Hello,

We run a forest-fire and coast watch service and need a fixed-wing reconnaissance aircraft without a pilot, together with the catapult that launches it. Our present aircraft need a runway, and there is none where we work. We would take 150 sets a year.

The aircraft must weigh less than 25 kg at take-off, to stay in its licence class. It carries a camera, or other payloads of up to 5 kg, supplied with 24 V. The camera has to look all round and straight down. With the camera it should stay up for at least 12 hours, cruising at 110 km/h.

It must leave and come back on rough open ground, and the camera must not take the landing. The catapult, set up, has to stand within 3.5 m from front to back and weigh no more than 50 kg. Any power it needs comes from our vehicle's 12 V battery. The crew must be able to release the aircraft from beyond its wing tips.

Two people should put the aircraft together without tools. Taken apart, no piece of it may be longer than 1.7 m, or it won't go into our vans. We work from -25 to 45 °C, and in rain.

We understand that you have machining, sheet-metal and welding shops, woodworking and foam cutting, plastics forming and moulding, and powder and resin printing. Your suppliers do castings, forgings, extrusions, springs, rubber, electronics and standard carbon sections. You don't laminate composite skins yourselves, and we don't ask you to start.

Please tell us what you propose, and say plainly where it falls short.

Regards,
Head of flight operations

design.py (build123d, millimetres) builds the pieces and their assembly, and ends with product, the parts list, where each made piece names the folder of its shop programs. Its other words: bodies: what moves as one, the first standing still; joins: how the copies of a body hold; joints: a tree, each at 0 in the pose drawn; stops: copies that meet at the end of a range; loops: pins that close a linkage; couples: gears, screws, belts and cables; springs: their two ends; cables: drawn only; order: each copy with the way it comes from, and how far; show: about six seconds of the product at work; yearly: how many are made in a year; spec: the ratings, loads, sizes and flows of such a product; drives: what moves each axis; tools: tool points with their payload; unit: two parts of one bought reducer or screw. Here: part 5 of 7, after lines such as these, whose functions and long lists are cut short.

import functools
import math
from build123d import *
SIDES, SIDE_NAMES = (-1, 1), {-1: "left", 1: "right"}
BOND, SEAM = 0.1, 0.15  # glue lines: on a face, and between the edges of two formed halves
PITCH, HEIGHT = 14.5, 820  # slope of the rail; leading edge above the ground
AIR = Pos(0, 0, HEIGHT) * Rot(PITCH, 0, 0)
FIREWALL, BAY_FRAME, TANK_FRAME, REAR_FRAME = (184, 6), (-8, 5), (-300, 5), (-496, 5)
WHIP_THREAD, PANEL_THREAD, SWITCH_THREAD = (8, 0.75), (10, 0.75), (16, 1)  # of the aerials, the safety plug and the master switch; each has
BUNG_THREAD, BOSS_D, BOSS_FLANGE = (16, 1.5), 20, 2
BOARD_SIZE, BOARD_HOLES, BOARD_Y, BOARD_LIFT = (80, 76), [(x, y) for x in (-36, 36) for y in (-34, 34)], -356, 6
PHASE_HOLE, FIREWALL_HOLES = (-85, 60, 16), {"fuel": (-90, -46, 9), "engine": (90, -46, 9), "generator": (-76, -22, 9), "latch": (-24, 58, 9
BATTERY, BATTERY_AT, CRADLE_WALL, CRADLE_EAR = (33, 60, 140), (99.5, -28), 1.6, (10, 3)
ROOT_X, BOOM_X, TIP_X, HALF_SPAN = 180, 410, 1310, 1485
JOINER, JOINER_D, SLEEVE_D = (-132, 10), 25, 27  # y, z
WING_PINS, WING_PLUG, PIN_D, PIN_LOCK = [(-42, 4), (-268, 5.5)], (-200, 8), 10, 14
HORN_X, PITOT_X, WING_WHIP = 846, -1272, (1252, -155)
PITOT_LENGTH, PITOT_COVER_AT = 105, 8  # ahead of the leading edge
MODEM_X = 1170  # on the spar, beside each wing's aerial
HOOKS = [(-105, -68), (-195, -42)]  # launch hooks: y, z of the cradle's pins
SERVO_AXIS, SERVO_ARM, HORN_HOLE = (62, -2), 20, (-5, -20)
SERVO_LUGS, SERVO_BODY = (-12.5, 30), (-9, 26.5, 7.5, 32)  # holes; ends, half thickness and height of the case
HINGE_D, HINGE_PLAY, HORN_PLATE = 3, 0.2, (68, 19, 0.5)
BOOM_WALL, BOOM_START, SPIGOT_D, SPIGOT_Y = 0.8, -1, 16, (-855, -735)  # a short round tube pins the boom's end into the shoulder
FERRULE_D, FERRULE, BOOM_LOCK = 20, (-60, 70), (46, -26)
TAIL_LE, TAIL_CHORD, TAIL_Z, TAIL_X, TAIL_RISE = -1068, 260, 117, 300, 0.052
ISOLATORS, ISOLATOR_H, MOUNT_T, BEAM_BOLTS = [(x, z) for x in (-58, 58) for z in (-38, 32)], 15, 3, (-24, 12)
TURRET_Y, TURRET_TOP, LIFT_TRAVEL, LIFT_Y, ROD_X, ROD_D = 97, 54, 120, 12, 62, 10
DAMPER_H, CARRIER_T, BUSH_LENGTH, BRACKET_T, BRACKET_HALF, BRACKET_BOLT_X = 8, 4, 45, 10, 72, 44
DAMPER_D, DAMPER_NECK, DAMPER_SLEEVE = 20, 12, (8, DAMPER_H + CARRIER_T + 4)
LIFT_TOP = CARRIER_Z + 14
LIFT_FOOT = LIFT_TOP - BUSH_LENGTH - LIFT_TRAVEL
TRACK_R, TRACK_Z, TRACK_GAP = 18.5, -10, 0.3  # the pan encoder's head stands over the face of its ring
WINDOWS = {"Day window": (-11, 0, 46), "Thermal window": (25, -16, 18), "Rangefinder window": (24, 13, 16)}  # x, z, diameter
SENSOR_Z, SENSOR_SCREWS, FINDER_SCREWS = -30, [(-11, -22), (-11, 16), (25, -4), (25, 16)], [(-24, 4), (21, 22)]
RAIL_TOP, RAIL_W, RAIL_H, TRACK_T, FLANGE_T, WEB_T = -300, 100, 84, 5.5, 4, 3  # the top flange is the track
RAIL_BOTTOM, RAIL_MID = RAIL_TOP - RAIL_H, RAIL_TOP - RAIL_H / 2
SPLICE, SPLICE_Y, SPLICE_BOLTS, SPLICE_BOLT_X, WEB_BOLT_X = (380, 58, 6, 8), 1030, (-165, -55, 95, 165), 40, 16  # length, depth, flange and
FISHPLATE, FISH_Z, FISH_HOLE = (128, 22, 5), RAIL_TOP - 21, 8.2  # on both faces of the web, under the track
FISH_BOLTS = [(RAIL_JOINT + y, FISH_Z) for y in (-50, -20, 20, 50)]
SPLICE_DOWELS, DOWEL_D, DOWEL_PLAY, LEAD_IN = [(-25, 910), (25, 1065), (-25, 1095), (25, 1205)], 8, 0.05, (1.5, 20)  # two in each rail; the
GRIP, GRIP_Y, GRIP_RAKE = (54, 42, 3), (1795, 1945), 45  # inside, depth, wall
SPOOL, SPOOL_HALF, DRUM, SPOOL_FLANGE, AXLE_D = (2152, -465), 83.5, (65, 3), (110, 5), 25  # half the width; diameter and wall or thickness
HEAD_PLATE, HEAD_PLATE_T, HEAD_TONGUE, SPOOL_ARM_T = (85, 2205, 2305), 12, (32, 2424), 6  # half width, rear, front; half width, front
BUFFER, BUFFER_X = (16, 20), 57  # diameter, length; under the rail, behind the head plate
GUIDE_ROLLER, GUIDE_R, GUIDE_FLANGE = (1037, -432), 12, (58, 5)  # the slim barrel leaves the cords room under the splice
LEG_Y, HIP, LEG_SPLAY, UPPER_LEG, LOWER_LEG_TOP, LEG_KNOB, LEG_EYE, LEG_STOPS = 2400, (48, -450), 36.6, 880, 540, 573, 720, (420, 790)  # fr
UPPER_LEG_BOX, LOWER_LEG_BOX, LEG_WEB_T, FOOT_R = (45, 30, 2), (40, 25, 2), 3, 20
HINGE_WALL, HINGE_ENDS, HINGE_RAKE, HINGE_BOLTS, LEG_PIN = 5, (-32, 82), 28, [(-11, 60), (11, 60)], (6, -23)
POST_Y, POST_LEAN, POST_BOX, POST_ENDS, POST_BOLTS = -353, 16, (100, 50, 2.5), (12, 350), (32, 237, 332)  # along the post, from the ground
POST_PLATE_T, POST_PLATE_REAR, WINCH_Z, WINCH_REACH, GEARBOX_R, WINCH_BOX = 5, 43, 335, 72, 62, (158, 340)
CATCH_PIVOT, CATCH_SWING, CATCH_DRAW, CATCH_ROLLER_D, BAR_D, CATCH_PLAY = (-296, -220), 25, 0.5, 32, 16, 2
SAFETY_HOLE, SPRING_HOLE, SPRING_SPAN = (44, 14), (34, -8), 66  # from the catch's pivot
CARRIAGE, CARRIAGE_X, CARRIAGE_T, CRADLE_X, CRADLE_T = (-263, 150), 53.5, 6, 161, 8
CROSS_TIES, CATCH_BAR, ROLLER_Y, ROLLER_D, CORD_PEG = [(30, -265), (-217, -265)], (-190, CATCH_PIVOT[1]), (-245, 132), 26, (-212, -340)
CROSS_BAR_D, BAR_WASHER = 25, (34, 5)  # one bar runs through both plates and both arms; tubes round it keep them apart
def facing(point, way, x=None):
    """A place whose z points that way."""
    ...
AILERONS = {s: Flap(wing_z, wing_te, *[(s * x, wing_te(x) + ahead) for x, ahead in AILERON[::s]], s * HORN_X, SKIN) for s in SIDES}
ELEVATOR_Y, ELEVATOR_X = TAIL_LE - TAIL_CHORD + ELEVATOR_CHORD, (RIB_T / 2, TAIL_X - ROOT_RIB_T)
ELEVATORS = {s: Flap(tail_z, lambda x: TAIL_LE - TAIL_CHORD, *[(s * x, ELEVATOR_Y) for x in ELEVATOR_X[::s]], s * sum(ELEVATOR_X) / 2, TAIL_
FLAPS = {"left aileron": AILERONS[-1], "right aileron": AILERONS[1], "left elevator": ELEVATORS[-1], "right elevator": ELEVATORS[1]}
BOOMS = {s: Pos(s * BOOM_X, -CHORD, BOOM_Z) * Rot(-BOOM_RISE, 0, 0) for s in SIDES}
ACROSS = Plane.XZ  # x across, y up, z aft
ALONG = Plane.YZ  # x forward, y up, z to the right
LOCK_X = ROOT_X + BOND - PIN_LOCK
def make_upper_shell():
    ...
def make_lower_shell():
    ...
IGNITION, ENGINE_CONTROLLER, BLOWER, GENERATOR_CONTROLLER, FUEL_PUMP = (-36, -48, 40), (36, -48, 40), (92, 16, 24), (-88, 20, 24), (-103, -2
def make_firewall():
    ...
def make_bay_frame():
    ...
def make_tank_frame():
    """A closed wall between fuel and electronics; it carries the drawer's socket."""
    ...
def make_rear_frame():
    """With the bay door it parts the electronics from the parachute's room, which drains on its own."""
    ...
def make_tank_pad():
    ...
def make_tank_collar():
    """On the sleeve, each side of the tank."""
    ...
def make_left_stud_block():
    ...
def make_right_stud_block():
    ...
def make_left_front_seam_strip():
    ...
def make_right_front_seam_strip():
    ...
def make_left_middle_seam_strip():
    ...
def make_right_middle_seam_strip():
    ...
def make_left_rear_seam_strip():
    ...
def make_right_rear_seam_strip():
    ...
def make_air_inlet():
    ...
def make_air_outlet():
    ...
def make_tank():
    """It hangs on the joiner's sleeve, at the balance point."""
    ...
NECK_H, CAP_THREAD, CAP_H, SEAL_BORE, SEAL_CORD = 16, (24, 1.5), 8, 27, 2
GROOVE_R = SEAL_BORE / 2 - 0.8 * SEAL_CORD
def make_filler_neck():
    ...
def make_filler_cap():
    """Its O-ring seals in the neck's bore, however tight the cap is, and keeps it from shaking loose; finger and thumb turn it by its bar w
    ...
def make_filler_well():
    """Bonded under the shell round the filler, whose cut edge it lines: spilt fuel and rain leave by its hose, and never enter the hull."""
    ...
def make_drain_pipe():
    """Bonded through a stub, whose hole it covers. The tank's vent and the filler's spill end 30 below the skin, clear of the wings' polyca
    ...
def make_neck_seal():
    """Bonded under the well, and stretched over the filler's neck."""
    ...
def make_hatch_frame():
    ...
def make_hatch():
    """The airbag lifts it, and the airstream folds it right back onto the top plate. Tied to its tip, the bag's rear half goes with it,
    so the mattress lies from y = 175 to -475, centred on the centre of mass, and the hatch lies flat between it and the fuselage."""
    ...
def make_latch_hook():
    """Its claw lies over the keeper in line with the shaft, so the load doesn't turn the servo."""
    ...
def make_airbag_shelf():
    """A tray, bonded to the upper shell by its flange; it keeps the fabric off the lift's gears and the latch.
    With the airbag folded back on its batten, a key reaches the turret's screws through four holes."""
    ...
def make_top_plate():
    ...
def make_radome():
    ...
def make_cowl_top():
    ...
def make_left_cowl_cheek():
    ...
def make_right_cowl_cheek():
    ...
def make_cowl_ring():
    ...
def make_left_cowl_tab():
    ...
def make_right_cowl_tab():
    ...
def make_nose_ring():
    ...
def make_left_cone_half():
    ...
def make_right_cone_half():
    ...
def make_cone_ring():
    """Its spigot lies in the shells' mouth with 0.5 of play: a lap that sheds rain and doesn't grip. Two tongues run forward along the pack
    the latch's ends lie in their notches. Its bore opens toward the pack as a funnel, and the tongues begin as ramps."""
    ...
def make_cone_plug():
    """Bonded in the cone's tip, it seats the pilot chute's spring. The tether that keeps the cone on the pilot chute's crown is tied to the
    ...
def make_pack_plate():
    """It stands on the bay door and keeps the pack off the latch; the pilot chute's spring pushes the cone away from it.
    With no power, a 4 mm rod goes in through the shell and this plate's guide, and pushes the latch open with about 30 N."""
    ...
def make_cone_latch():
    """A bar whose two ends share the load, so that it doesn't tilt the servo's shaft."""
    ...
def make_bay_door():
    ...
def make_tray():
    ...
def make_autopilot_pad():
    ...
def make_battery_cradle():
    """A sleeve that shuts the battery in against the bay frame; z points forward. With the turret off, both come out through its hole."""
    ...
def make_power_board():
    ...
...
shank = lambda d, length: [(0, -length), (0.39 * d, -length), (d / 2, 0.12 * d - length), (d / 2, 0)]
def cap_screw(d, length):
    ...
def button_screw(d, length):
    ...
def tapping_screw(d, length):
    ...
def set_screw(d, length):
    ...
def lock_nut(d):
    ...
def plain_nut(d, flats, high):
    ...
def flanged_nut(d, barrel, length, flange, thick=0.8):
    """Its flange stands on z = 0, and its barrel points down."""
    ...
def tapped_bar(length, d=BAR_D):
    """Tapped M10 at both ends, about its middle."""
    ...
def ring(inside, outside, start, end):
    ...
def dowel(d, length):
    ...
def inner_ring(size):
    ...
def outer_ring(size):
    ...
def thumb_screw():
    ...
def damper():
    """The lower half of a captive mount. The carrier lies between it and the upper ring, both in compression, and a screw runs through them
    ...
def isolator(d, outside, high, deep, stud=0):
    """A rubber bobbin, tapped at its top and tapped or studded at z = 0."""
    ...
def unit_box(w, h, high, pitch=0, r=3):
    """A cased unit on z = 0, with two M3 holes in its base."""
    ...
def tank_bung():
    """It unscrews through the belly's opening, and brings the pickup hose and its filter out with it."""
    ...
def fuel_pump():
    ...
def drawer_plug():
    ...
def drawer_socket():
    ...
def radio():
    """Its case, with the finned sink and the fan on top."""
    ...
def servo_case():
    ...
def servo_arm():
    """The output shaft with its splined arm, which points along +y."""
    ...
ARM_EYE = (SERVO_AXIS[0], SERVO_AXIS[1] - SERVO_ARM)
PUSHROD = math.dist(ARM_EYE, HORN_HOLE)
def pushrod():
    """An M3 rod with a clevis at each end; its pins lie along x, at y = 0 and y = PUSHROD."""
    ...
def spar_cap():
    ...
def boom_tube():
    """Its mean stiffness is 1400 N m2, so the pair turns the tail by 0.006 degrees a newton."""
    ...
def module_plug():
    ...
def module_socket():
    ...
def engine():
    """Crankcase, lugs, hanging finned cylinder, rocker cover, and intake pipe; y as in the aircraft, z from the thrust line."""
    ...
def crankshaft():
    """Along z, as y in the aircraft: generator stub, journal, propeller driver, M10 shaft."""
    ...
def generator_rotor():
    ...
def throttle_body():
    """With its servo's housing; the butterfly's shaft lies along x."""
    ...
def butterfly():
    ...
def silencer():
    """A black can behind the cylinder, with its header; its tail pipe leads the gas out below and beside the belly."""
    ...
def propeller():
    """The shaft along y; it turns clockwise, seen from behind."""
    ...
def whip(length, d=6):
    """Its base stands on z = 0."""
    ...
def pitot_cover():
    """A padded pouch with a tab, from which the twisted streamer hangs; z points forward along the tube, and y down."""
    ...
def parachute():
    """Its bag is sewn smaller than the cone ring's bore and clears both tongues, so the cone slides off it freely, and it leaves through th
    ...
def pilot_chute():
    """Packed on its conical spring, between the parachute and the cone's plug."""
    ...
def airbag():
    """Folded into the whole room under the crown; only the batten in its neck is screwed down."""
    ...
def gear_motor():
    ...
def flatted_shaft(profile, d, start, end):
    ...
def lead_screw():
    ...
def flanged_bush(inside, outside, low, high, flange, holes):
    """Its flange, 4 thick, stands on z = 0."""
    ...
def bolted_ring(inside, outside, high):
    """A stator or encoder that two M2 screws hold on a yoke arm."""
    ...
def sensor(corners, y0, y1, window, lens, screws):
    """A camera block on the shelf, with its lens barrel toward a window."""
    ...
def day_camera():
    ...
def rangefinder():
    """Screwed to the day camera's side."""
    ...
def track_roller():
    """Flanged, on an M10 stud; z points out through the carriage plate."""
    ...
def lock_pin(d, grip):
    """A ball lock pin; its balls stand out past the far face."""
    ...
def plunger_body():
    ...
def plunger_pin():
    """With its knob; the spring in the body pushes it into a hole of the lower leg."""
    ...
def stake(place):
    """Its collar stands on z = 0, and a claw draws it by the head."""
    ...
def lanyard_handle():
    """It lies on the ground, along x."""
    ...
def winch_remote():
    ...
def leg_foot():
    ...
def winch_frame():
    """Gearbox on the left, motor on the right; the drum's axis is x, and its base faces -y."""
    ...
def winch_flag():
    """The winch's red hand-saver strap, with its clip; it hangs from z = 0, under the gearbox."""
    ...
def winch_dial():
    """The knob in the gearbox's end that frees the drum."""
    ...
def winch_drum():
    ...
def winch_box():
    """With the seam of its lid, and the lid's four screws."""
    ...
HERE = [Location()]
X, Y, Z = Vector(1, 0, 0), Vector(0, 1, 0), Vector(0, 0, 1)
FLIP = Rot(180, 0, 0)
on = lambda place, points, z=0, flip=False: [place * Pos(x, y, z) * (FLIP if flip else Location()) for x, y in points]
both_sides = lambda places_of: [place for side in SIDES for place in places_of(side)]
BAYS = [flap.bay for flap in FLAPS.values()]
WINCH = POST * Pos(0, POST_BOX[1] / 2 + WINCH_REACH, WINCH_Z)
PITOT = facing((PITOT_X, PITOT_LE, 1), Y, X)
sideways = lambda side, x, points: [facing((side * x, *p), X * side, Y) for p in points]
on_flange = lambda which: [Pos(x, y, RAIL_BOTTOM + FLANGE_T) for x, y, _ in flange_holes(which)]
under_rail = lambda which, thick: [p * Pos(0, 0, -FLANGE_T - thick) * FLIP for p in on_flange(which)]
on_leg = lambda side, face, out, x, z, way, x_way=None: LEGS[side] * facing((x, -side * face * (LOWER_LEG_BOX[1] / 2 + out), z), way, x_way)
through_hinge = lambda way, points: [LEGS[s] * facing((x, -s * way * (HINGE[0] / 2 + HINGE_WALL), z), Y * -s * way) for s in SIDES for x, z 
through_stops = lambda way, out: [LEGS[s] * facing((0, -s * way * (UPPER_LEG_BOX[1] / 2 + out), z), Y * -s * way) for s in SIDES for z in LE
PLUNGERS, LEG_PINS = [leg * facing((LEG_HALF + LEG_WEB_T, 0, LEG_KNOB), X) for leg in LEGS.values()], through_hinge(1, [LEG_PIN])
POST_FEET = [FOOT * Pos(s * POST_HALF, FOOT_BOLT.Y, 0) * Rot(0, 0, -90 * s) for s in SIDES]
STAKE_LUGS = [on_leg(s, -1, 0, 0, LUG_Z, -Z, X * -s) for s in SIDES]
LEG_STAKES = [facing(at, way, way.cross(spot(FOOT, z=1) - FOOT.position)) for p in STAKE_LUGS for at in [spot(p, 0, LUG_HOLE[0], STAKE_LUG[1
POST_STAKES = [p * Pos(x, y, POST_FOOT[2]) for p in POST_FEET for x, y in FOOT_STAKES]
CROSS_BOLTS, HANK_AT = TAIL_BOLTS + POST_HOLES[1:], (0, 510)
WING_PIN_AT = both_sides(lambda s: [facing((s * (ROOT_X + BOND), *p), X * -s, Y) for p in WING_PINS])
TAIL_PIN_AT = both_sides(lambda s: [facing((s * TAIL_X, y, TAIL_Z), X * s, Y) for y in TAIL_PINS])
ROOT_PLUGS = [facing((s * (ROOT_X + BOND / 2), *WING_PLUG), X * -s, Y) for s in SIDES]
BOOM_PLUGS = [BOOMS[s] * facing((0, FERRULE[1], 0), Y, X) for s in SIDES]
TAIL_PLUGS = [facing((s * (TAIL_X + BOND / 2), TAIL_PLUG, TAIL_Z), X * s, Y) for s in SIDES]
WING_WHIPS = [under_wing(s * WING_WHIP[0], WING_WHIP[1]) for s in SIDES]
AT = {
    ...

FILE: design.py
    # Wings: left, then right
    **{name: [rib.place(s) for s in SIDES] for name, rib in (("Root rib", ROOT_RIB), ("Spar", SPAR), ("Rear web", REAR_WEB), ("Inner hinge rib", INNER_HINGE_RIB),
                                                             ("Outer hinge rib", OUTER_HINGE_RIB), ("Servo rib", SERVO_RIB), ("Outer rib", OUTER_RIB), ("Tail end rib", TAIL_END_RIB), ("Tail web", TAIL_WEB))},
    "Spar cap": [spar_cap_place(s, face) for s in SIDES for face in SIDES],

    "Sleeve saddle": [Pos(s * x - (s < 0) * sum(ROOT_BAY), 0, 0) for s in SIDES for x in ROOT_BAYS],
    **{f"{nth} root web": [Pos(s * x, 0, 0) * web.place(s) for s in SIDES for x in ROOT_BAYS] for nth, web in ROOT_WEBS.items()},
    **{f"{word} {nth.lower()} wing web": [WING_WEBS[nth].place(s)] for nth in SERVO_NOTCH for s, word in zip(SIDES, ("Left", "Right"))},
    **{f"{nth} wing web": [WING_WEBS[nth].place(s) for s in SIDES] for nth in NTH[3:]}, **{f"{name} nose web": [web.place(s) for s in SIDES] for name, web in NOSE_WEBS.items()},
    **{name: [rib.place(s) for s in SIDES] for name, rib in (("Sleeve doubler", SLEEVE_DOUBLER), ("Bay rib", BAY_RIB), ("Middle rib", MIDDLE_RIB))},
    **{f"{name} nose rib": [rib.place(s) for s in SIDES for rib in ribs] for name, ribs in NOSE_RIBS.items()},
    "Wing modem": [facing((s * MODEM_X, BEHIND_SPAR, SPAR.middle(MODEM_X - SPAR.a.X)), -Y, X) for s in SIDES],
    "Inner boom rib": [INNER_BOOM_RIB.place(s) for s in SIDES], "Outer boom rib": [OUTER_BOOM_RIB.place(s) for s in SIDES],
    "Wing sleeve": [facing((s * (ROOT_X + BOND), *JOINER), X * s) for s in SIDES], "Wing joiner": [facing((0.5 - SLEEVE_END, *JOINER), X)],
    "Module pin": WING_PIN_AT + TAIL_PIN_AT, "Module plug": ROOT_PLUGS + BOOM_PLUGS + TAIL_PLUGS, "Module socket": ROOT_PLUGS + BOOM_PLUGS + TAIL_PLUGS,
    "Lock screw": [Pos(s * LOCK_X, WING_PINS[0][0], WING_PINS[0][1] - LOCK_SEAT) * FLIP for s in SIDES] + [BOOMS[s] * Pos(0, *BOOM_LOCK) * FLIP for s in SIDES]
                  + [Pos(s * TAIL_LOCK[0], *TAIL_LOCK[1:]) * FLIP for s in SIDES],
    "Left boom fairing": [Pos(-BOOM_X, 0, 0)], "Right boom fairing": [Pos(BOOM_X, 0, 0)],
    "Pitot holder": [Pos(PITOT_X, PITOT_LE, 0)], "Pitot tube": [PITOT], "Pitot cover": [PITOT * Pos(0, 0, PITOT_COVER_AT)],
    "Wing whip": WING_WHIPS,
    # Ailerons, then elevators
    **{f"{word} {face} aileron skin": [AILERONS[s].own] for s, word in zip(SIDES, ("Left", "Right")) for face in ("upper", "lower")},
    **{f"{face} elevator skin": [f.own for f in ELEVATORS.values()] for face in ("Upper", "Lower")},
    "Inner aileron rib": [f.own * Pos(f.length - FLAP_RIB_X if s < 0 else FLAP_RIB_X, 0, 0) * ALONG.location for s, f in AILERONS.items()],
    **{f"{name} aileron rib": [f.own * Pos(f.length - x if s < 0 else x, 0, 0) * ALONG.location for s, f in AILERONS.items()] for name, x in (("Thrust", THRUST_RIB_X), ("Middle", MIDDLE_RIB_X))},
    "Hinge lug": [f.hinge * Pos(x, 0, 0) * ALONG.location for s, f in AILERONS.items() for x in lug_stations(s)],
    "Outer aileron rib": [f.own * Pos(FLAP_RIB_X if s < 0 else f.length - FLAP_RIB_X, 0, 0) * ALONG.location for s, f in AILERONS.items()],
    "Elevator rib": [f.own * Pos(x, 0, 0) * ALONG.location for f in ELEVATORS.values() for x in (ELEVATOR_RIB_X, f.length - ELEVATOR_RIB_X)],
    **{name: [f.own * Pos(f.horn, 0, 0) * ALONG.location for f in flaps.values()] for name, flaps in (("Aileron horn", AILERONS), ("Elevator horn", ELEVATORS))},
    "Horn plate": [horn_plate_place(f) for f in FLAPS.values()],
    "Aileron hinge rod": [f.hinge * facing((-4, 0, 0), X) for f in AILERONS.values()], "Elevator hinge rod": [facing((-TAIL_X + 0.5, ELEVATOR_Y, TAIL_Z), X)],
    **{f"{word} servo {what}": bays for word, bays in (("Left", BAYS[:1]), ("Right", BAYS[1:2]), ("Tail", BAYS[2:])) for what in ("frame", "cover")},
    "Servo": [b * SERVO_PLACE for b in BAYS], "Servo arm": [b * SERVO_PLACE * Rot(0, 0, 180) for b in BAYS],
    "Servo screw": [s for b in BAYS for s in on(b * SERVO_PLACE, [(x, 0) for x in SERVO_LUGS], -6)],
    "Cover screw": [f.bay * p for f in FLAPS.values() for p in f.cover_screws()],
    "Pushrod": [b * Pos(0, *HORN_HOLE) * Rot(math.degrees(math.asin((ARM_EYE[1] - HORN_HOLE[1]) / PUSHROD)), 0, 0) for b in BAYS],
    "Clevis pin": [b * facing((-4, *p), X) for b in BAYS for p in (ARM_EYE, HORN_HOLE)],
    # Booms and tail
    **{name: list(BOOMS.values()) for name in ("Boom tube", "Front boom former", "Rear boom former")},
    **{name: [BOOMS[s] * Rot(-90, 0, 0) for s in SIDES] for name in ("Boom spigot", "Boom ferrule")},
    **{f"{word} {name}": [Rot(0, s * lie, 0)] for s, word in zip(SIDES, ("Left", "Right")) for name, lie in (("wing tip", TIP_LIE), ("shoulder", SHOULDER_LIE))},
    "Fin": [Pos(s * BOOM_X, 0, 0) * FIN_LIE for s in SIDES], "Upper stabiliser skin": [Pos(0, 0, TAIL_Z)], "Lower stabiliser skin": [Pos(0, 0, TAIL_Z)],
    "Tail spar": [TAIL_SPAR.place()], "Tail middle rib": [TAIL_MIDDLE_RIB.place()],
    **{f"{name} stabiliser web": [Pos(x, 0, 0) * web.place() for x in (-sum(ELEVATOR_X), 0)] for name, web in STABILISER_WEBS.items()},
    # Catapult
    "Front rail": [Pos(0, 0, RAIL_MID)], "Rear rail": [Pos(0, 0, RAIL_MID)], "Rail splice": [Pos(0, 0, RAIL_BOTTOM)], "Rail grip": [Pos(0, 0, RAIL_BOTTOM)],
    "Rail bolt": under_rail("splice", SPLICE[2]), "Rail nut": on_flange("splice"), "Grip screw": on_flange("grip"), "Grip nut": under_rail("grip", GRIP[2]),
    "Splice dowel": on(Pos(0, 0, RAIL_BOTTOM - SPLICE[2]), SPLICE_DOWELS),
    "Fishplate": [Pos(x, 0, 0) * ALONG.location for x in (-WEB_T / 2 - FISHPLATE[2], WEB_T / 2)],
    "Fish bolt": sideways(-1, WEB_T / 2 + FISHPLATE[2], FISH_BOLTS), "Fish nut": sideways(1, WEB_T / 2 + FISHPLATE[2], FISH_BOLTS),
    "Head plate": [Pos(0, 0, HEAD_TOP)], "Plate bolt": on_flange("plate"), "Plate nut": under_rail("plate", HEAD_PLATE_T), "Buffer": [facing((s * BUFFER_X, HEAD_PLATE[1], HEAD_MID), -Y) for s in SIDES],
    "Spool arm": [Pos(x, 0, 0) * ALONG.location for x in (-HEAD_PLATE[0] - SPOOL_ARM_T, HEAD_PLATE[0])], "Arm bolt": both_sides(lambda s: sideways(s, HEAD_PLATE[0] + SPOOL_ARM_T, ARM_BOLTS)),
    "Spool drum": sideways(1, 0, [SPOOL]), "Spool axle": sideways(1, 0, [SPOOL]), "Spool flange": both_sides(lambda s: sideways(-s, -SPOOL_HALF, [SPOOL])),
    **{name: both_sides(lambda s: sideways(s, x, [SPOOL])) for name, x in (("Spool bearing outer", AXLE_SHOULDER), ("Spool bearing inner", AXLE_SHOULDER), ("Spool shim", HEAD_PLATE[0] - 2),
                                                                          ("Spool washer", HEAD_PLATE[0] + SPOOL_ARM_T), ("Spool bolt", HEAD_PLATE[0] + SPOOL_ARM_T + 2.5))},
    **{name: both_sides(lambda s: sideways(s, x, [GUIDE_ROLLER])) for name, x in (("Roller sleeve", SPLICE[3] / 2), ("Roller half", SPLICE[3] / 2 + 0.5), ("Axle washer", GUIDE_END))},
    "Guide bolt": sideways(-1, GUIDE_END + 2, [GUIDE_ROLLER]), "Guide nut": sideways(1, GUIDE_END + 2, [GUIDE_ROLLER]),
    "Leg head": [Pos(0, LEG_Y + UPPER_LEG_BOX[1] / 2, 0) * ACROSS.location], "Head bolt": under_rail("head", HEAD_PLATE_T + HEAD_ARCH[1]), "Head nut": on_flange("head"),
    **{name: list(LEGS.values()) for name in ("Hinge fitting", "Upper leg", "Lower leg")}, "Leg foot": [leg * Pos(0, 0, LEG_END) for leg in LEGS.values()],
    "Leg web": [LEGS[s] * facing((LEG_HALF + LEG_WEB_T * (s < 0), 0, 0), X * s, Y * s) for s in SIDES],
    "Hip bolt": through_hinge(1, [(0, 0)]), "Hip nut": through_hinge(-1, [(0, 0)]), "Fitting bolt": through_hinge(1, HINGE_BOLTS), "Fitting nut": through_hinge(-1, HINGE_BOLTS), "Leg pin": LEG_PINS,
    "Hip spacer": [leg * facing((x, -SPACERS["Hip spacer"][2] / 2, z), Y) for leg in LEGS.values() for x, z in HINGE_BOLTS],
    **{name: PLUNGERS for name in ("Plunger boss", "Leg plunger", "Leg knob")},
    "Wire lug": [leg * facing((-LEG_HALF, 0, LEG_EYE), -Y, Z) for leg in LEGS.values()], "Stop sleeve": through_stops(1, -UPPER_LEG_BOX[1]),
    "Stop washer": through_stops(-1, 0), "Stop bolt": through_stops(-1, 1.5), "Nut washer": through_stops(1, 0), "Stop nut": through_stops(1, 1.6),
    "Stake lug": STAKE_LUGS, "Lug bolt": [on_leg(s, -1, STAKE_LUG[1], x, z, Y * s) for s in SIDES for x, z in LOWER_LEG_BOLTS],
    "Lug nut": [on_leg(s, 1, 0, x, z, Y * -s) for s in SIDES for x, z in LOWER_LEG_BOLTS], "Leg stake": LEG_STAKES, "Post stake": POST_STAKES,
    "Leg spacer": [leg * facing((x, -SPACERS["Leg spacer"][2] / 2, z), Y) for leg in LEGS.values() for x, z in LOWER_LEG_BOLTS],
    "Rear post": [POST], "Post foot": POST_FEET, "Winch plate": [POST * Pos(0, POST_INSIDE[1] / 2, 0) * ACROSS.location], "Post spacer": sideways(1, -SPACERS["Post spacer"][2] / 2, POST_HOLES),
    "Foot bolt": sideways(-1, POST_HALF + POST_FOOT[2], POST_HOLES[:1]), "Foot nut": sideways(1, POST_HALF + POST_FOOT[2], POST_HOLES[:1]),
    "Winch": [WINCH], "Winch dial": [WINCH], "Winch flag": [WINCH * Pos(8, -12, -GEARBOX_R * math.cos(math.pi / 8)) * Rot(POST_LEAN, 0, 0)], "Winch drum": [WINCH * ALONG.location],
    "Winch remote": [FOOT * Pos(0, 158, 0)], "Winch bolt": [POST * facing((x, POST_INSIDE[1] / 2 - WINCH_PLATE_T, z), -Y) for x, z in WINCH_BOLTS],
    "Winch box": [POST * Pos(0, -POST_BOX[1] / 2, 0) * ACROSS.location], "Box screw": [POST * facing((x, POST_BOX[2] - POST_BOX[1] / 2, z), Y) for x, z in BOX_SCREWS],
    "Post plate": [Pos(x, 0, 0) * ALONG.location for x in (-POST_HALF, RAIL_W / 2)], "Web spacer": [Pos(x, 0, 0) * ALONG.location for x in (-RAIL_W / 2, WEB_T / 2)],
    "Flange bolt": [Pos(x, y, RAIL_TOP) for x, y, _ in flange_holes("tail")], "Flange nut": under_rail("tail", 0),
    "Post washer": sideways(-1, POST_HALF, POST_HOLES[1:2]),
    "Tail bolt": [q for p in CROSS_BOLTS for q in sideways(-1, POST_HALF + BAR_WASHER[1] * (p == POST_HOLES[1]), [p])], "Tail nut": sideways(1, POST_HALF, CROSS_BOLTS),
    "Catch": [Pos(0, *CATCH_PIVOT) * ALONG.location], "Catch pivot": sideways(1, 0, [CATCH_PIVOT]),
    "Catch drum": [p for at, x in ((CATCH_PIVOT, CATCH_T / 2 + 0.25), (CATCH_BAR, 6.5)) for s in SIDES for p in sideways(s, x, [at])],
    **{name: both_sides(lambda s: sideways(s, x, [CATCH_PIVOT])) for name, x in (("Side roller", POST_HALF + 0.2), ("Pivot washer", PIVOT_END), ("Pivot screw", PIVOT_END + 2))},
    "Top bar": sideways(1, 0, [TOP_BAR_AT]), "Top screw": both_sides(lambda s: sideways(s, POST_HALF, [TOP_BAR_AT])),
    "Safety pin": sideways(-1, POST_HALF, [by_pivot(SAFETY_HOLE)]), "Catch spring": [Pos(0, *by_pivot(along_spring(CATCH_SPRING[2]))) * Rot(-PITCH - POST_LEAN, 0, 0)],
    "Spring bolt": sideways(-1, POST_HALF, [by_pivot(SPRING_ANCHOR)]), "Spring nut": sideways(1, POST_HALF, [by_pivot(SPRING_ANCHOR)]), "Lanyard handle": [FOOT * Pos(*HANK_AT, 0)],
    "Carriage plate": [Pos(x, 0, 0) * ALONG.location for x in (-CARRIAGE_X - CARRIAGE_T, CARRIAGE_X)],
    "Track roller": both_sides(lambda s: sideways(s, CARRIAGE_X, ROLLERS)), "Roller nut": both_sides(lambda s: sideways(s, CARRIAGE_X + CARRIAGE_T, ROLLERS)),
    "Cord peg": both_sides(lambda s: sideways(s, CARRIAGE_X + CARRIAGE_T, [CORD_PEG])),
    "Carriage screw": both_sides(lambda s: sideways(-s, -CARRIAGE_X, [CORD_PEG]) + sideways(s, CARRIAGE_X + CARRIAGE_T, [CATCH_BAR])),
    "Middle spacer": sideways(1, -CARRIAGE_X, CROSS_TIES), "Cradle spacer": both_sides(lambda s: sideways(s, CARRIAGE_X + CARRIAGE_T, CROSS_TIES)),
    "Cross bar": sideways(1, 0, CROSS_TIES), **{name: both_sides(lambda s: sideways(s, CRADLE_X + CRADLE_T + x, CROSS_TIES)) for name, x in (("Bar washer", 0), ("Bar screw", BAR_WASHER[1]))},
    "Catch bar": sideways(1, 0, [CATCH_BAR]), "Catch roller": sideways(1, 0, [CATCH_BAR]),
    "Cradle arm": [Pos(x, 0, 0) * ALONG.location for x in (-CRADLE_X - CRADLE_T, CRADLE_X)], "Cradle pin": both_sides(lambda s: sideways(s, CRADLE_X + CRADLE_T, HOOKS)),
    "Pin nut": both_sides(lambda s: sideways(-s, -CRADLE_X, HOOKS)),
}
# Standard parts that serve in several places; their copies are numbered in this order
SHARED = {"M6 lock nut": ("Rail nut", "Grip nut", "Stop nut", "Lug nut", "Spring nut"), "M8 lock nut": ("Fish nut", "Plate nut", "Fitting nut"),
          "M10 lock nut": ("Guide nut", "Head nut", "Hip nut", "Foot nut", "Tail nut", "Roller nut", "Pin nut", "Flange nut"), "Heavy washer": ("Post washer", "Bar washer"),
          "Frame screw": ("Arm bolt", "Top screw"), "Blind nut": ("Pump nut", "Battery nut", "Door nut")}
AT.update({piece: [place for use in uses for place in AT[use]] for piece, uses in SHARED.items()})
USES = {use: (piece, sum(len(AT[before]) for before in uses[:k])) for piece, uses in SHARED.items() for k, use in enumerate(uses)}


def copies(name, shape):
    return [AIR * place * shape for place in AT.get(name, HERE)]


if __name__ == "__main__":
    assembly = Compound(children=[
        *copies("Lower shell", make_lower_shell()),  # Lower shell
        *copies("Upper shell", make_upper_shell()),  # Upper shell
        *copies("Firewall", make_firewall()),  # Firewall
        *copies("Bay frame", make_bay_frame()),  # Bay frame
        *copies("Tank frame", make_tank_frame()),  # Tank frame
        *copies("Rear frame", make_rear_frame()),  # Rear frame
        *copies("Stub rib", make_stub_rib()),  # Stub rib
        *copies("Pin block", make_pin_block()),  # Pin block
        *copies("Fuselage sleeve", ring(JOINER_D + 0.1, SLEEVE_D, 0, 2 * ROOT_X)),  # Fuselage sleeve
        *copies("Left stud block", make_left_stud_block()),  # Left stud block
        *copies("Right stud block", make_right_stud_block()),  # Right stud block
        *copies("Left front seam strip", make_left_front_seam_strip()),  # Left front seam strip
        *copies("Right front seam strip", make_right_front_seam_strip()),  # Right front seam strip
        *copies("Left middle seam strip", make_left_middle_seam_strip()),  # Left middle seam strip
        *copies("Right middle seam strip", make_right_middle_seam_strip()),  # Right middle seam strip
        *copies("Left rear seam strip", make_left_rear_seam_strip()),  # Left rear seam strip
        *copies("Right rear seam strip", make_right_rear_seam_strip()),  # Right rear seam strip
        *copies("Bridle stud", make_turned([*shank(6, 22), (6, 0), (6, 2), (3, 2), (3, 7), (6, 7), (6, 11, 2), (0, 11)])),  # Bridle stud
        *copies("Top plate", make_top_plate()),  # Top plate
        *copies("Radome", make_radome()),  # Radome
        *copies("Air inlet", make_air_inlet()),  # Air inlet
        *copies("Air outlet", make_air_outlet()),  # Air outlet
        *copies("Link aerial", ring(0, 70, 0, 10)),  # Link aerial
        *copies("Beacon aerial", make_turned([(0, -8), (5, -8), (5, 0), (9, 0), (9, 22, 6), (0, 22)])),  # Beacon aerial
        *copies("Beacon nut", plain_nut(PANEL_THREAD[0], 16, 5)),  # Beacon nut
        *copies("Belly whip", whip(61)),  # Belly whip
        *copies("Whip nut", plain_nut(WHIP_THREAD[0], 13, 4)),  # Whip nut
        *copies("Safety plug", make_turned([(0, -10), (5, -10), (5, 0.6), (7, 0.6), (7, 4, 1), (0, 4)])),  # Safety plug
        *copies("Plug nut", ring(PANEL_THREAD[0], 13, 0, 2.5)),  # Plug nut
        *copies("Master switch", make_turned([(0, -26), (8, -26), (8, 0), (10, 0), (10, 2.5, 1), (0, 2.5)])),  # Master switch
        *copies("Switch nut", plain_nut(SWITCH_THREAD[0], 19, 3)),  # Switch nut
        *copies("Tank", make_tank()),  # Tank
        *copies("Tank pad", make_tank_pad()),  # Tank pad
        *copies("Tank collar", make_tank_collar()),  # Tank collar
        *copies("Filler neck", make_filler_neck()),  # Filler neck
        *copies("Filler well", make_filler_well()),  # Filler well
        *copies("Neck seal", make_neck_seal()),  # Neck seal
        *copies("Cap seal", Solid.make_torus(GROOVE_R + SEAL_CORD / 2 - 0.4, SEAL_CORD / 2)),  # Cap seal
        *copies("Filler cap", make_filler_cap()),  # Filler cap
        *copies("Tank boss", flanged_nut(BUNG_THREAD[0], BOSS_D - 0.1, 10, 23, BOSS_FLANGE)),  # Tank boss
        *copies("Fuel pickup", tank_bung()),  # Fuel pickup
        *copies("Tank vent", make_turned([(1, -8), (3.95, -8), (3.95, 0), (7, 0), (7, 7, 1), (1, 7)])),  # Tank vent
        *copies("Drain pipe", make_drain_pipe()),  # Drain pipe
        *copies("Fuel pump", fuel_pump()),  # Fuel pump
        *copies("Pump screw", button_screw(3, 8)),  # Pump screw
        *copies("Blind nut", flanged_nut(3, 4.1, 4.8, 10)),  # Blind nut
        *copies("Hatch frame", make_hatch_frame()),  # Hatch frame
        *copies("Hatch", make_hatch()),  # Hatch
        *copies("Hatch pin", dowel(3, 40)),  # Hatch pin
        *copies("Keeper pin", dowel(4, 14)),  # Keeper pin
        *copies("Airbag shelf", make_airbag_shelf()),  # Airbag shelf
        *copies("Airbag", airbag()),  # Airbag
        *copies("Airbag screw", button_screw(3, 10)),  # Airbag screw
        *copies("Airbag nut", lock_nut(3)),  # Airbag nut
        *copies("Airbag blower", unit_box(38, 44, 34, BLOWER[2], 10)),  # Airbag blower
        *copies("Unit screw", button_screw(3, 12)),  # Unit screw
        *copies("Latch servo", servo_case()),  # Latch servo
        *copies("Latch servo arm", servo_arm()),  # Latch servo arm
        *copies("Latch screw", cap_screw(2, 12)),  # Latch screw
        *copies("Latch nut", plain_nut(2, 4, 1.6)),  # Latch nut
        *copies("Latch hook", make_latch_hook()),  # Latch hook
        *copies("Cone latch", make_cone_latch()),  # Cone latch
        *copies("Hook pin", dowel(2, 5)),  # Hook pin
        *copies("Hook screw", button_screw(3, 8)),  # Hook screw
        *copies("Left cone half", make_left_cone_half()),  # Left cone half
        *copies("Right cone half", make_right_cone_half()),  # Right cone half
        *copies("Cone ring", make_cone_ring()),  # Cone ring
        *copies("Cone plug", make_cone_plug()),  # Cone plug
        *copies("Parachute", parachute()),  # Parachute
        *copies("Pilot chute", pilot_chute()),  # Pilot chute
        *copies("Pack plate", make_pack_plate()),  # Pack plate
        *copies("Pack screw", tapping_screw(2.9, 9.5)),  # Pack screw

        *copies("Bridle washer", ring(6.4, 12, 0, 1.6)),  # Bridle washer
        *copies("Bridle nut", lock_nut(6)),  # Bridle nut
        *copies("Tray", make_tray()),  # Tray
        *copies("Drawer plug", drawer_plug()),  # Drawer plug
        *copies("Plug screw", button_screw(3, 8)),  # Plug screw
        *copies("Drawer socket", drawer_socket()),  # Drawer socket
        *copies("Socket screw", button_screw(3, 10)),  # Socket screw
        *copies("Bay door", make_bay_door()),  # Bay door
        *copies("Door screw", button_screw(3, 10)),  # Door screw
        *copies("Power board", make_power_board()),  # Power board
        *copies("Board spacer", isolator(3, 5.5, BOARD_LIFT, 5, 8)),  # Board spacer
        *copies("Board nut", lock_nut(3)),  # Board nut
        *copies("Board screw", button_screw(3, 6)),  # Board screw
        *copies("Autopilot pad", make_autopilot_pad()),  # Autopilot pad
        *copies("Autopilot", unit_box(46, 66, 22)),  # Autopilot
        *copies("Satellite receiver", unit_box(26, 26, 12)),  # Satellite receiver
        *copies("Radio", radio()),  # Radio
        *copies("Generator controller", unit_box(44, 52, 24, GENERATOR_CONTROLLER[2])),  # Generator controller
        *copies("Battery", unit_box(*BATTERY)),  # Battery
        *copies("Battery cradle", make_battery_cradle()),  # Battery cradle
        *copies("Battery screw", button_screw(3, 8)),  # Battery screw
        *copies("Ignition unit", unit_box(56, 42, 20, IGNITION[2])),  # Ignition unit
        *copies("Engine controller", unit_box(56, 42, 20, ENGINE_CONTROLLER[2])),  # Engine controller
        *copies("Firewall screw", button_screw(3, 12)),  # Firewall screw
        *copies("Phase grommet", flanged_nut(12, PHASE_HOLE[2] - 0.1, FIREWALL[1] + 1, 20, 1.5)),  # Phase grommet
        *copies("Firewall grommet", flanged_nut(5.5, FIREWALL_HOLES["fuel"][2] - 0.1, FIREWALL[1] + 1, 12, 1.5)),  # Firewall grommet
        *copies("Isolator", isolator(5, 20, ISOLATOR_H, 6.5)),  # Isolator
        *copies("Isolator screw", button_screw(5, 12)),  # Isolator screw
        *copies("Mount plate", make_mount_plate()),  # Mount plate
        *copies("Mount screw", button_screw(5, 8)),  # Mount screw
        *copies("Engine beam", make_engine_beam()),  # Engine beam
        *copies("Beam screw", cap_screw(5, 12)),  # Beam screw
        *copies("Engine", engine()),  # Engine
        *copies("Crankshaft", crankshaft()),  # Crankshaft
        *copies("Engine screw", cap_screw(5, 16)),  # Engine screw
        *copies("Generator stator", ring(26.04, 52, 363, 382)),  # Generator stator
        *copies("Generator rotor", generator_rotor()),  # Generator rotor
        *copies("Rotor nut", lock_nut(8)),  # Rotor nut
        *copies("Throttle body", throttle_body()),  # Throttle body
        *copies("Throttle set screw", set_screw(3, 5)),  # Throttle set screw
        *copies("Throttle butterfly", butterfly()),  # Throttle butterfly
        *copies("Air filter", make_turned([(11, 12), (25, 12, 3), (25, 42, 8), (0, 42), (0, 24), (11, 24)])),  # Air filter
        *copies("Silencer", silencer()),  # Silencer
        *copies("Baffle", make_baffle()),  # Baffle
        *copies("Baffle screw", button_screw(3, 6)),  # Baffle screw
        *copies("Spinner backplate", make_spinner_backplate()),  # Spinner backplate
        *copies("Propeller", propeller()),  # Propeller
        *copies("Propeller washer", ring(10.5, 20, 0, 2)),  # Propeller washer
        *copies("Propeller nut", lock_nut(10)),  # Propeller nut
        *copies("Spinner", make_spinner()),  # Spinner
        *copies("Spinner screw", cap_screw(4, 30)),  # Spinner screw
        *copies("Cowl ring", make_cowl_ring()),  # Cowl ring
        *copies("Nose ring", make_nose_ring()),  # Nose ring
        *copies("Left cowl tab", make_left_cowl_tab()),  # Left cowl tab
        *copies("Right cowl tab", make_right_cowl_tab()),  # Right cowl tab
        *copies("Cowl top", make_cowl_top()),  # Cowl top
        *copies("Left cowl cheek", make_left_cowl_cheek()),  # Left cowl cheek
        *copies("Right cowl cheek", make_right_cowl_cheek()),  # Right cowl cheek
        *copies("Cowl screw", tapping_screw(2.9, 9.5)),  # Cowl screw
        *copies("Lift bracket", make_lift_bracket()),  # Lift bracket
        *copies("Bracket screw", button_screw(4, 30)),  # Bracket screw
        *copies("Bracket nut", flanged_nut(4, 5.4, 4.8, 13)),  # Bracket nut
        *copies("Guide rod", dowel(ROD_D - 0.01, LIFT_TOP - LIFT_FOOT + 2 * BRACKET_T)),  # Guide rod
        *copies("Rod set screw", set_screw(3, 5)),  # Rod set screw
        *copies("Screw bearing outer", outer_ring(625)),  # Screw bearing outer
        *copies("Screw bearing inner", inner_ring(625)),  # Screw bearing inner
        *copies("Lead screw", lead_screw()),  # Lead screw
        *copies("Lead nut", flanged_bush(8.06, 10.2, -11, 4, [(0, 0, 22)], NUT_SCREWS)),  # Lead nut
        *copies("Lift motor", gear_motor()),  # Lift motor
        *copies("Lift motor shaft", flatted_shaft([(0, -22), (2, -22), (2, 13), (0, 13)], 4, 2, 13)),  # Lift motor shaft
        *copies("Motor screw", button_screw(3, 16)),  # Motor screw
        *copies("Lift wheel", make_lift_wheel()),  # Lift wheel
        *copies("Lift pinion", make_lift_pinion()),  # Lift pinion
        *copies("Gear set screw", set_screw(3, 5)),  # Gear set screw
        *copies("Lift carrier", make_lift_carrier()),  # Lift carrier
        *copies("Guide bush", make_guide_bush()),  # Guide bush
        *copies("Carrier screw", cap_screw(3, 8)),  # Carrier screw
        *copies("Limit switch", ring(0, 8, -1.5, 8)),  # Limit switch
        *copies("Limit magnet", ring(0, 6, 0, 3)),  # Limit magnet
        *copies("Turret damper", damper()),  # Turret damper
        *copies("Damper ring", ring(DAMPER_SLEEVE[0], DAMPER_D, 0, 4)),  # Damper ring
        *copies("Damper sleeve", ring(4.2, DAMPER_SLEEVE[0], 0, DAMPER_SLEEVE[1])),  # Damper sleeve
        *copies("Damper washer", ring(4.3, DAMPER_D, 0, 1)),  # Damper washer
        *copies("Damper screw", button_screw(4, 20)),  # Damper screw
        *copies("Payload plug", unit_box(14, 24, 8, r=2)),  # Payload plug
        *copies("Turret plate", make_turret_plate()),  # Turret plate
        *copies("Cable bush", flanged_nut(8, CABLE_BUSH_D - 0.1, 3, 12)),  # Cable bush
        *copies("Pan housing", make_pan_housing()),  # Pan housing
        *copies("Housing screw", button_screw(3, 8)),  # Housing screw
        *copies("Pan bearing outer", outer_ring(6804)),  # Pan bearing outer
        *copies("Pan bearing inner", inner_ring(6804)),  # Pan bearing inner
        *copies("Pan shaft", make_pan_shaft()),  # Pan shaft
        *copies("Pan stator", ring(42, 61.95, -23, -12)),  # Pan stator
        *copies("Pan rotor", make_turned([(10.02, -24), (11.9, -24), (11.9, -23), (20.5, -23), (20.5, -12), (10.02, -12)])),  # Pan rotor
        *copies("Pan encoder ring", make_turned([(10.03, -12), (14, -12), (14, -11.2), (22, -11.2), (22, TRACK_Z), (10.03, TRACK_Z)])),  # Pan encoder ring
        *copies("Pan nut", ring(20, 28, -10, -6)),  # Pan nut
        *copies("Pan encoder", unit_box(7, 16, -3 - TRACK_Z - TRACK_GAP, r=1)),  # Pan encoder
        *copies("Slip ring", make_turned([(2.55, -20), (6.2, -20), (6.2, 0), (12, 0), (12, 5), (0, 5), (0, -10), (2.55, -10)])),  # Slip ring
        *copies("Slip ring rotor", make_turned([(0, -28), (6.47, -28), (6.47, -21), (2.5, -21), (2.5, -10), (0, -10)])),  # Slip ring rotor
        *copies("Pan driver", unit_box(40, 20, 12)),  # Pan driver
        *copies("Driver pad", unit_box(15, 20, 1)),  # Driver pad
        *copies("Turret skirt", make_turret_skirt()),  # Turret skirt
        *copies("Skirt screw", tapping_screw(2.9, 9.5)),  # Skirt screw
        *copies("Pan seal", make_turned([(28, -43), (33, -43), (33, -40.6), (32, -40.6), (28, -42)])),  # Pan seal
        *copies("Yoke deck", make_yoke_deck()),  # Yoke deck
        *copies("Deck screw", cap_screw(3, 8)),  # Deck screw
        *copies("Tilt driver", unit_box(40, 20, 9)),  # Tilt driver
        *copies("Yoke arm", make_yoke_arm()),  # Yoke arm
        *copies("Arm screw", tapping_screw(2.9, 13)),  # Arm screw
        *copies("Tilt bearing outer", outer_ring(6801)),  # Tilt bearing outer
        *copies("Tilt bearing inner", inner_ring(6801)),  # Tilt bearing inner
        *copies("Tilt stator", bolted_ring(27, 44, 8)),  # Tilt stator
        *copies("Tilt rotor", ring(12.04, 26, 0.5, 7)),  # Tilt rotor
        *copies("Tilt encoder", bolted_ring(27, 44, 4.5)),  # Tilt encoder
        *copies("Tilt encoder ring", ring(12.04, 26, 0.5, 4)),  # Tilt encoder ring
        *copies("Tilt screw", cap_screw(2, 10)),  # Tilt screw
        *copies("Arm cover", make_arm_cover()),  # Arm cover
        *copies("Arm cover screw", button_screw(3, 8)),  # Arm cover screw
        *copies("Trunnion", make_trunnion()),  # Trunnion
        *copies("Trunnion screw", tapping_screw(2.2, 6.5)),  # Trunnion screw
        *copies("Ball shell", make_ball_shell()),  # Ball shell
        *copies("Ball face", make_ball_face()),  # Ball face
        *copies("Face screw", tapping_screw(2.2, 9.5)),  # Face screw
        *copies("Day window", ring(0, WINDOWS["Day window"][2], 0, 2)),  # Day window
        *copies("Thermal window", ring(0, WINDOWS["Thermal window"][2], 0, 2)),  # Thermal window
        *copies("Rangefinder window", ring(0, WINDOWS["Rangefinder window"][2], 0, 2)),  # Rangefinder window
        *copies("Sensor shelf", make_sensor_shelf()),  # Sensor shelf
        *copies("Day camera", day_camera()),  # Day camera
        *copies("Thermal camera", sensor((15, 36, SENSOR_Z, -4), -14, 26, "Thermal window", 16, SENSOR_SCREWS[2:])),  # Thermal camera
        *copies("Rangefinder", rangefinder()),  # Rangefinder
        *copies("Camera screw", button_screw(3, 6)),  # Camera screw
        *copies("Rangefinder screw", cap_screw(2, 6)),  # Rangefinder screw
        *copies("Left lower wing skin", make_left_lower_wing_skin()),  # Left lower wing skin
        *copies("Right lower wing skin", make_right_lower_wing_skin()),  # Right lower wing skin
        *copies("Left upper wing skin", make_left_upper_wing_skin()),  # Left upper wing skin
        *copies("Right upper wing skin", make_right_upper_wing_skin()),  # Right upper wing skin
        *copies("Spar", make_spar()),  # Spar
        *copies("Spar cap", spar_cap()),  # Spar cap
        *copies("Rear web", make_rear_web()),  # Rear web
        *copies("Hinge lug", make_hinge_lug()),  # Hinge lug
        *copies("Root rib", make_root_rib()),  # Root rib
        *copies("Sleeve doubler", make_sleeve_doubler()),  # Sleeve doubler
        *copies("Bay rib", make_bay_rib()),  # Bay rib
        *copies("Middle rib", make_middle_rib()),  # Middle rib
        *copies("Inner nose rib", make_inner_nose_rib()),  # Inner nose rib
        *copies("Second nose rib", make_second_nose_rib()),  # Second nose rib
        *copies("Third nose rib", make_third_nose_rib()),  # Third nose rib
        *copies("Fourth nose rib", make_fourth_nose_rib()),  # Fourth nose rib
        *copies("Outer nose rib", make_outer_nose_rib()),  # Outer nose rib
        *copies("Inner boom rib", make_inner_boom_rib()),  # Inner boom rib
        *copies("Outer boom rib", make_outer_boom_rib()),  # Outer boom rib
        *copies("Inner hinge rib", make_inner_hinge_rib()),  # Inner hinge rib
        *copies("Servo rib", make_servo_rib()),  # Servo rib
        *copies("Outer rib", make_outer_rib()),  # Outer rib
        *copies("Outer hinge rib", make_outer_hinge_rib()),  # Outer hinge rib
        *copies("Sleeve saddle", make_sleeve_saddle()),  # Sleeve saddle
        *copies("First root web", make_first_root_web()),  # First root web
        *copies("Second root web", make_second_root_web()),  # Second root web
        *copies("Third root web", make_third_root_web()),  # Third root web
        *copies("Fourth root web", make_fourth_root_web()),  # Fourth root web
        *copies("Fifth root web", make_fifth_root_web()),  # Fifth root web
        *copies("Sixth root web", make_sixth_root_web()),  # Sixth root web
        *copies("Left first wing web", make_left_first_wing_web()),  # Left first wing web
        *copies("Right first wing web", make_right_first_wing_web()),  # Right first wing web
        *copies("Left second wing web", make_left_second_wing_web()),  # Left second wing web
        *copies("Right second wing web", make_right_second_wing_web()),  # Right second wing web
        *copies("Left third wing web", make_left_third_wing_web()),  # Left third wing web
        *copies("Right third wing web", make_right_third_wing_web()),  # Right third wing web
        *copies("Fourth wing web", make_fourth_wing_web()),  # Fourth wing web
        *copies("Fifth wing web", make_fifth_wing_web()),  # Fifth wing web
        *copies("Sixth wing web", make_sixth_wing_web()),  # Sixth wing web
        *copies("Front nose web", make_front_nose_web()),  # Front nose web
        *copies("Rear nose web", make_rear_nose_web()),  # Rear nose web
        *copies("Wing sleeve", ring(JOINER_D + 0.1, SLEEVE_D, 0, SLEEVE_END - ROOT_X - BOND)),  # Wing sleeve
        *copies("Wing joiner", ring(JOINER_D - 4, JOINER_D, 0, 2 * SLEEVE_END - 1)),  # Wing joiner
        *copies("Module pin", make_module_pin()),  # Module pin
        *copies("Module plug", module_plug()),  # Module plug
        *copies("Module socket", module_socket()),  # Module socket
        *copies("Lock screw", thumb_screw()),  # Lock screw
        *copies("Left wing tip", make_left_wing_tip()),  # Left wing tip
        *copies("Right wing tip", make_right_wing_tip()),  # Right wing tip
        *copies("Left boom fairing", make_left_boom_fairing()),  # Left boom fairing
        *copies("Right boom fairing", make_right_boom_fairing()),  # Right boom fairing
        *copies("Pitot holder", make_pitot_holder()),  # Pitot holder
        *copies("Pitot tube", ring(2, 6, -52, PITOT_LENGTH)),  # Pitot tube
        *copies("Pitot cover", pitot_cover()),  # Pitot cover
        *copies("Wing whip", whip(149)),  # Wing whip
        *copies("Wing modem", unit_box(36, 16, 7, r=2)),  # Wing modem
        *copies("Left lower aileron skin", make_left_lower_aileron_skin()),  # Left lower aileron skin
        *copies("Right lower aileron skin", make_right_lower_aileron_skin()),  # Right lower aileron skin
        *copies("Left upper aileron skin", make_left_upper_aileron_skin()),  # Left upper aileron skin
        *copies("Right upper aileron skin", make_right_upper_aileron_skin()),  # Right upper aileron skin
        *copies("Inner aileron rib", make_inner_aileron_rib()),  # Inner aileron rib
        *copies("Thrust aileron rib", make_thrust_aileron_rib()),  # Thrust aileron rib
        *copies("Middle aileron rib", make_middle_aileron_rib()),  # Middle aileron rib
        *copies("Outer aileron rib", make_outer_aileron_rib()),  # Outer aileron rib
        *copies("Aileron horn", make_aileron_horn()),  # Aileron horn
        *copies("Aileron hinge rod", ring(0, HINGE_D, 0, RIGHT.length + 8)),  # Aileron hinge rod
        *copies("Lower elevator skin", make_lower_elevator_skin()),  # Lower elevator skin
        *copies("Upper elevator skin", make_upper_elevator_skin()),  # Upper elevator skin
        *copies("Elevator rib", make_elevator_rib()),  # Elevator rib
        *copies("Elevator horn", make_elevator_horn()),  # Elevator horn
        *copies("Elevator hinge rod", ring(0, HINGE_D, 0, 2 * TAIL_X - 1)),  # Elevator hinge rod
        *copies("Horn plate", make_horn_plate()),  # Horn plate
        *copies("Left servo frame", make_left_servo_frame()),  # Left servo frame
        *copies("Right servo frame", make_right_servo_frame()),  # Right servo frame
        *copies("Tail servo frame", make_tail_servo_frame()),  # Tail servo frame
        *copies("Left servo cover", make_left_servo_cover()),  # Left servo cover
        *copies("Right servo cover", make_right_servo_cover()),  # Right servo cover
        *copies("Tail servo cover", make_tail_servo_cover()),  # Tail servo cover
        *copies("Cover screw", tapping_screw(2.2, 6.5)),  # Cover screw
        *copies("Servo", servo_case()),  # Servo
        *copies("Servo arm", servo_arm()),  # Servo arm
        *copies("Servo screw", tapping_screw(2.2, 6.5)),  # Servo screw
        *copies("Pushrod", pushrod()),  # Pushrod
        *copies("Clevis pin", dowel(2, 8)),  # Clevis pin
        *copies("Boom tube", boom_tube()),  # Boom tube
        *copies("Boom ferrule", make_boom_ferrule()),  # Boom ferrule
        *copies("Front boom former", make_front_boom_former()),  # Front boom former
        *copies("Rear boom former", make_rear_boom_former()),  # Rear boom former
        *copies("Boom spigot", ring(SPIGOT_D - 2, SPIGOT_D, *SPIGOT_Y)),  # Boom spigot
        *copies("Left shoulder", make_left_shoulder()),  # Left shoulder
        *copies("Right shoulder", make_right_shoulder()),  # Right shoulder
        *copies("Fin", make_fin()),  # Fin
        *copies("Lower stabiliser skin", make_lower_stabiliser_skin()),  # Lower stabiliser skin
        *copies("Upper stabiliser skin", make_upper_stabiliser_skin()),  # Upper stabiliser skin
        *copies("Tail spar", make_tail_spar()),  # Tail spar
        *copies("Tail web", make_tail_web()),  # Tail web
        *copies("Tail end rib", make_tail_end_rib()),  # Tail end rib
        *copies("Tail middle rib", make_tail_middle_rib()),  # Tail middle rib
        *copies("Front stabiliser web", make_front_stabiliser_web()),  # Front stabiliser web
        *copies("Rear stabiliser web", make_rear_stabiliser_web()),  # Rear stabiliser web
        *copies("Rear rail", make_rear_rail()),  # Rear rail
        *copies("Front rail", make_front_rail()),  # Front rail
        *copies("Rail splice", make_rail_splice()),  # Rail splice
        *copies("Splice dowel", dowel(DOWEL_D, 12)),  # Splice dowel
        *copies("Rail grip", make_rail_grip()),  # Rail grip
        *copies("Rail bolt", cap_screw(6, 20)),  # Rail bolt
        *copies("M6 lock nut", lock_nut(6)),  # M6 lock nut
        *copies("Grip screw", button_screw(6, 16)),  # Grip screw
        *copies("Fishplate", make_fishplate()),  # Fishplate
        *copies("Fish bolt", cap_screw(8, 25)),  # Fish bolt
        *copies("M8 lock nut", lock_nut(8)),  # M8 lock nut
        *copies("Head plate", make_head_plate()),  # Head plate
        *copies("Plate bolt", button_screw(8, 30)),  # Plate bolt
        *copies("Buffer", make_turned([*shank(5, 10), (BUFFER[0] / 2, 0), (BUFFER[0] / 2, BUFFER[1], 2), (0, BUFFER[1])])),  # Buffer
        *copies("Spool arm", make_spool_arm()),  # Spool arm
        *copies("Frame screw", cap_screw(8, 20)),  # Frame screw
        *copies("Spool drum", make_spool_drum()),  # Spool drum
        *copies("Spool flange", make_spool_flange()),  # Spool flange
        *copies("Spool axle", make_spool_axle()),  # Spool axle
        *copies("Spool bearing outer", outer_ring(6005)),  # Spool bearing outer
        *copies("Spool bearing inner", inner_ring(6005)),  # Spool bearing inner
        *copies("Spool shim", ring(AXLE_D + 0.1, 35, 0, 2)),  # Spool shim
        *copies("Spool washer", ring(10.5, 30, 0, 2.5)),  # Spool washer
        *copies("Spool bolt", cap_screw(10, 20)),  # Spool bolt
        *copies("Roller sleeve", make_roller_sleeve()),  # Roller sleeve
        *copies("Roller half", make_roller_half()),  # Roller half
        *copies("Guide bolt", cap_screw(10, 120)),  # Guide bolt
        *copies("M10 lock nut", lock_nut(10)),  # M10 lock nut
        *copies("Axle washer", ring(10.5, 20, 0, 2)),  # Axle washer
        *copies("Leg head", make_leg_head()),  # Leg head
        *copies("Head bolt", cap_screw(10, 70)),  # Head bolt
        *copies("Hinge fitting", make_hinge_fitting()),  # Hinge fitting
        *copies("Hip bolt", cap_screw(10, 55)),  # Hip bolt
        *copies("Leg pin", lock_pin(8, HINGE[0] + 2 * HINGE_WALL)),  # Leg pin
        *copies("Upper leg", make_upper_leg()),  # Upper leg
        *copies("Leg web", make_leg_web()),  # Leg web
        *copies("Plunger boss", make_plunger_boss()),  # Plunger boss
        *copies("Hip spacer", make_hip_spacer()),  # Hip spacer
        *copies("Fitting bolt", cap_screw(8, 55)),  # Fitting bolt
        *copies("Leg plunger", plunger_body()),  # Leg plunger
        *copies("Leg knob", plunger_pin()),  # Leg knob
        *copies("Wire lug", make_wire_lug()),  # Wire lug
        *copies("Stop sleeve", make_stop_sleeve()),  # Stop sleeve
        *copies("Stop washer", ring(6.4, 25, 0, 1.5)),  # Stop washer
        *copies("Stop bolt", button_screw(6, 45)),  # Stop bolt
        *copies("Nut washer", ring(6.4, 12, 0, 1.6)),  # Nut washer
        *copies("Lower leg", make_lower_leg()),  # Lower leg
        *copies("Leg foot", leg_foot()),  # Leg foot
        *copies("Stake lug", make_stake_lug()),  # Stake lug
        *copies("Leg spacer", make_leg_spacer()),  # Leg spacer
        *copies("Lug bolt", cap_screw(6, 40)),  # Lug bolt
        *copies("Leg stake", stake(LEG_STAKES[0])),  # Leg stake
        *copies("Post stake", stake(POST_STAKES[0])),  # Post stake
        *copies("Rear post", make_rear_post()),  # Rear post
        *copies("Post spacer", make_post_spacer()),  # Post spacer
        *copies("Post plate", make_post_plate()),  # Post plate
        *copies("Post foot", make_post_foot()),  # Post foot
        *copies("Foot bolt", cap_screw(10, 140)),  # Foot bolt
        *copies("Web spacer", make_web_spacer()),  # Web spacer
        *copies("Flange bolt", cap_screw(10, 100)),  # Flange bolt
        *copies("Tail bolt", cap_screw(10, 130)),  # Tail bolt
        *copies("Heavy washer", ring(10.5, BAR_WASHER[0], 0, BAR_WASHER[1])),  # Heavy washer
        *copies("Catch", make_catch()),  # Catch
        *copies("Catch drum", make_catch_drum()),  # Catch drum
        *copies("Catch pivot", tapped_bar(2 * PIVOT_END)),  # Catch pivot
        *copies("Side roller", make_side_roller()),  # Side roller
        *copies("Pivot washer", ring(10.5, 20, 0, 2)),  # Pivot washer
        *copies("Pivot screw", cap_screw(10, 20)),  # Pivot screw
        *copies("Top bar", make_top_bar()),  # Top bar
        *copies("Catch spring", make_catch_spring()),  # Catch spring
        *copies("Spring bolt", cap_screw(6, 120)),  # Spring bolt
        *copies("Safety pin", lock_pin(10, 2 * POST_HALF)),  # Safety pin
        *copies("Lanyard handle", lanyard_handle()),  # Lanyard handle
        *copies("Winch", winch_frame()),  # Winch
        *copies("Winch drum", winch_drum()),  # Winch drum
        *copies("Winch dial", winch_dial()),  # Winch dial
        *copies("Winch flag", winch_flag()),  # Winch flag
        *copies("Winch plate", make_winch_plate()),  # Winch plate
        *copies("Winch bolt", cap_screw(10, 25)),  # Winch bolt
        *copies("Winch box", winch_box()),  # Winch box
        *copies("Winch remote", winch_remote()),  # Winch remote
        *copies("Box screw", cap_screw(6, 12)),  # Box screw
        *copies("Carriage plate", make_carriage_plate()),  # Carriage plate
        *copies("Track roller", track_roller()),  # Track roller
        *copies("Cord peg", make_cord_peg()),  # Cord peg
        *copies("Carriage screw", cap_screw(10, 20)),  # Carriage screw
        *copies("Middle spacer", make_middle_spacer()),  # Middle spacer
        *copies("Cradle spacer", make_cradle_spacer()),  # Cradle spacer
        *copies("Cross bar", make_cross_bar()),  # Cross bar
        *copies("Bar screw", cap_screw(10, 30)),  # Bar screw
        *copies("Catch bar", tapped_bar(2 * CARRIAGE_X)),  # Catch bar
        *copies("Catch roller", ring(BAR_D + 0.02, CATCH_ROLLER_D, -5.9, 5.9)),  # Catch roller
        *copies("Cradle arm", make_cradle_arm()),  # Cradle arm
        *copies("Cradle pin", make_cradle_pin()),  # Cradle pin
    ])


# ======================================================================== Pieces

ALU, PROFILE, STAINLESS = "aluminium 6061-T6", "aluminium 6063-T6", "stainless steel 304"
GREY, GREY_SHEET, DARK, BLACK, BRIGHT = "#b9babf paint", "#b9babf plastic", "dark grey paint", "black paint", "anodised aluminium"
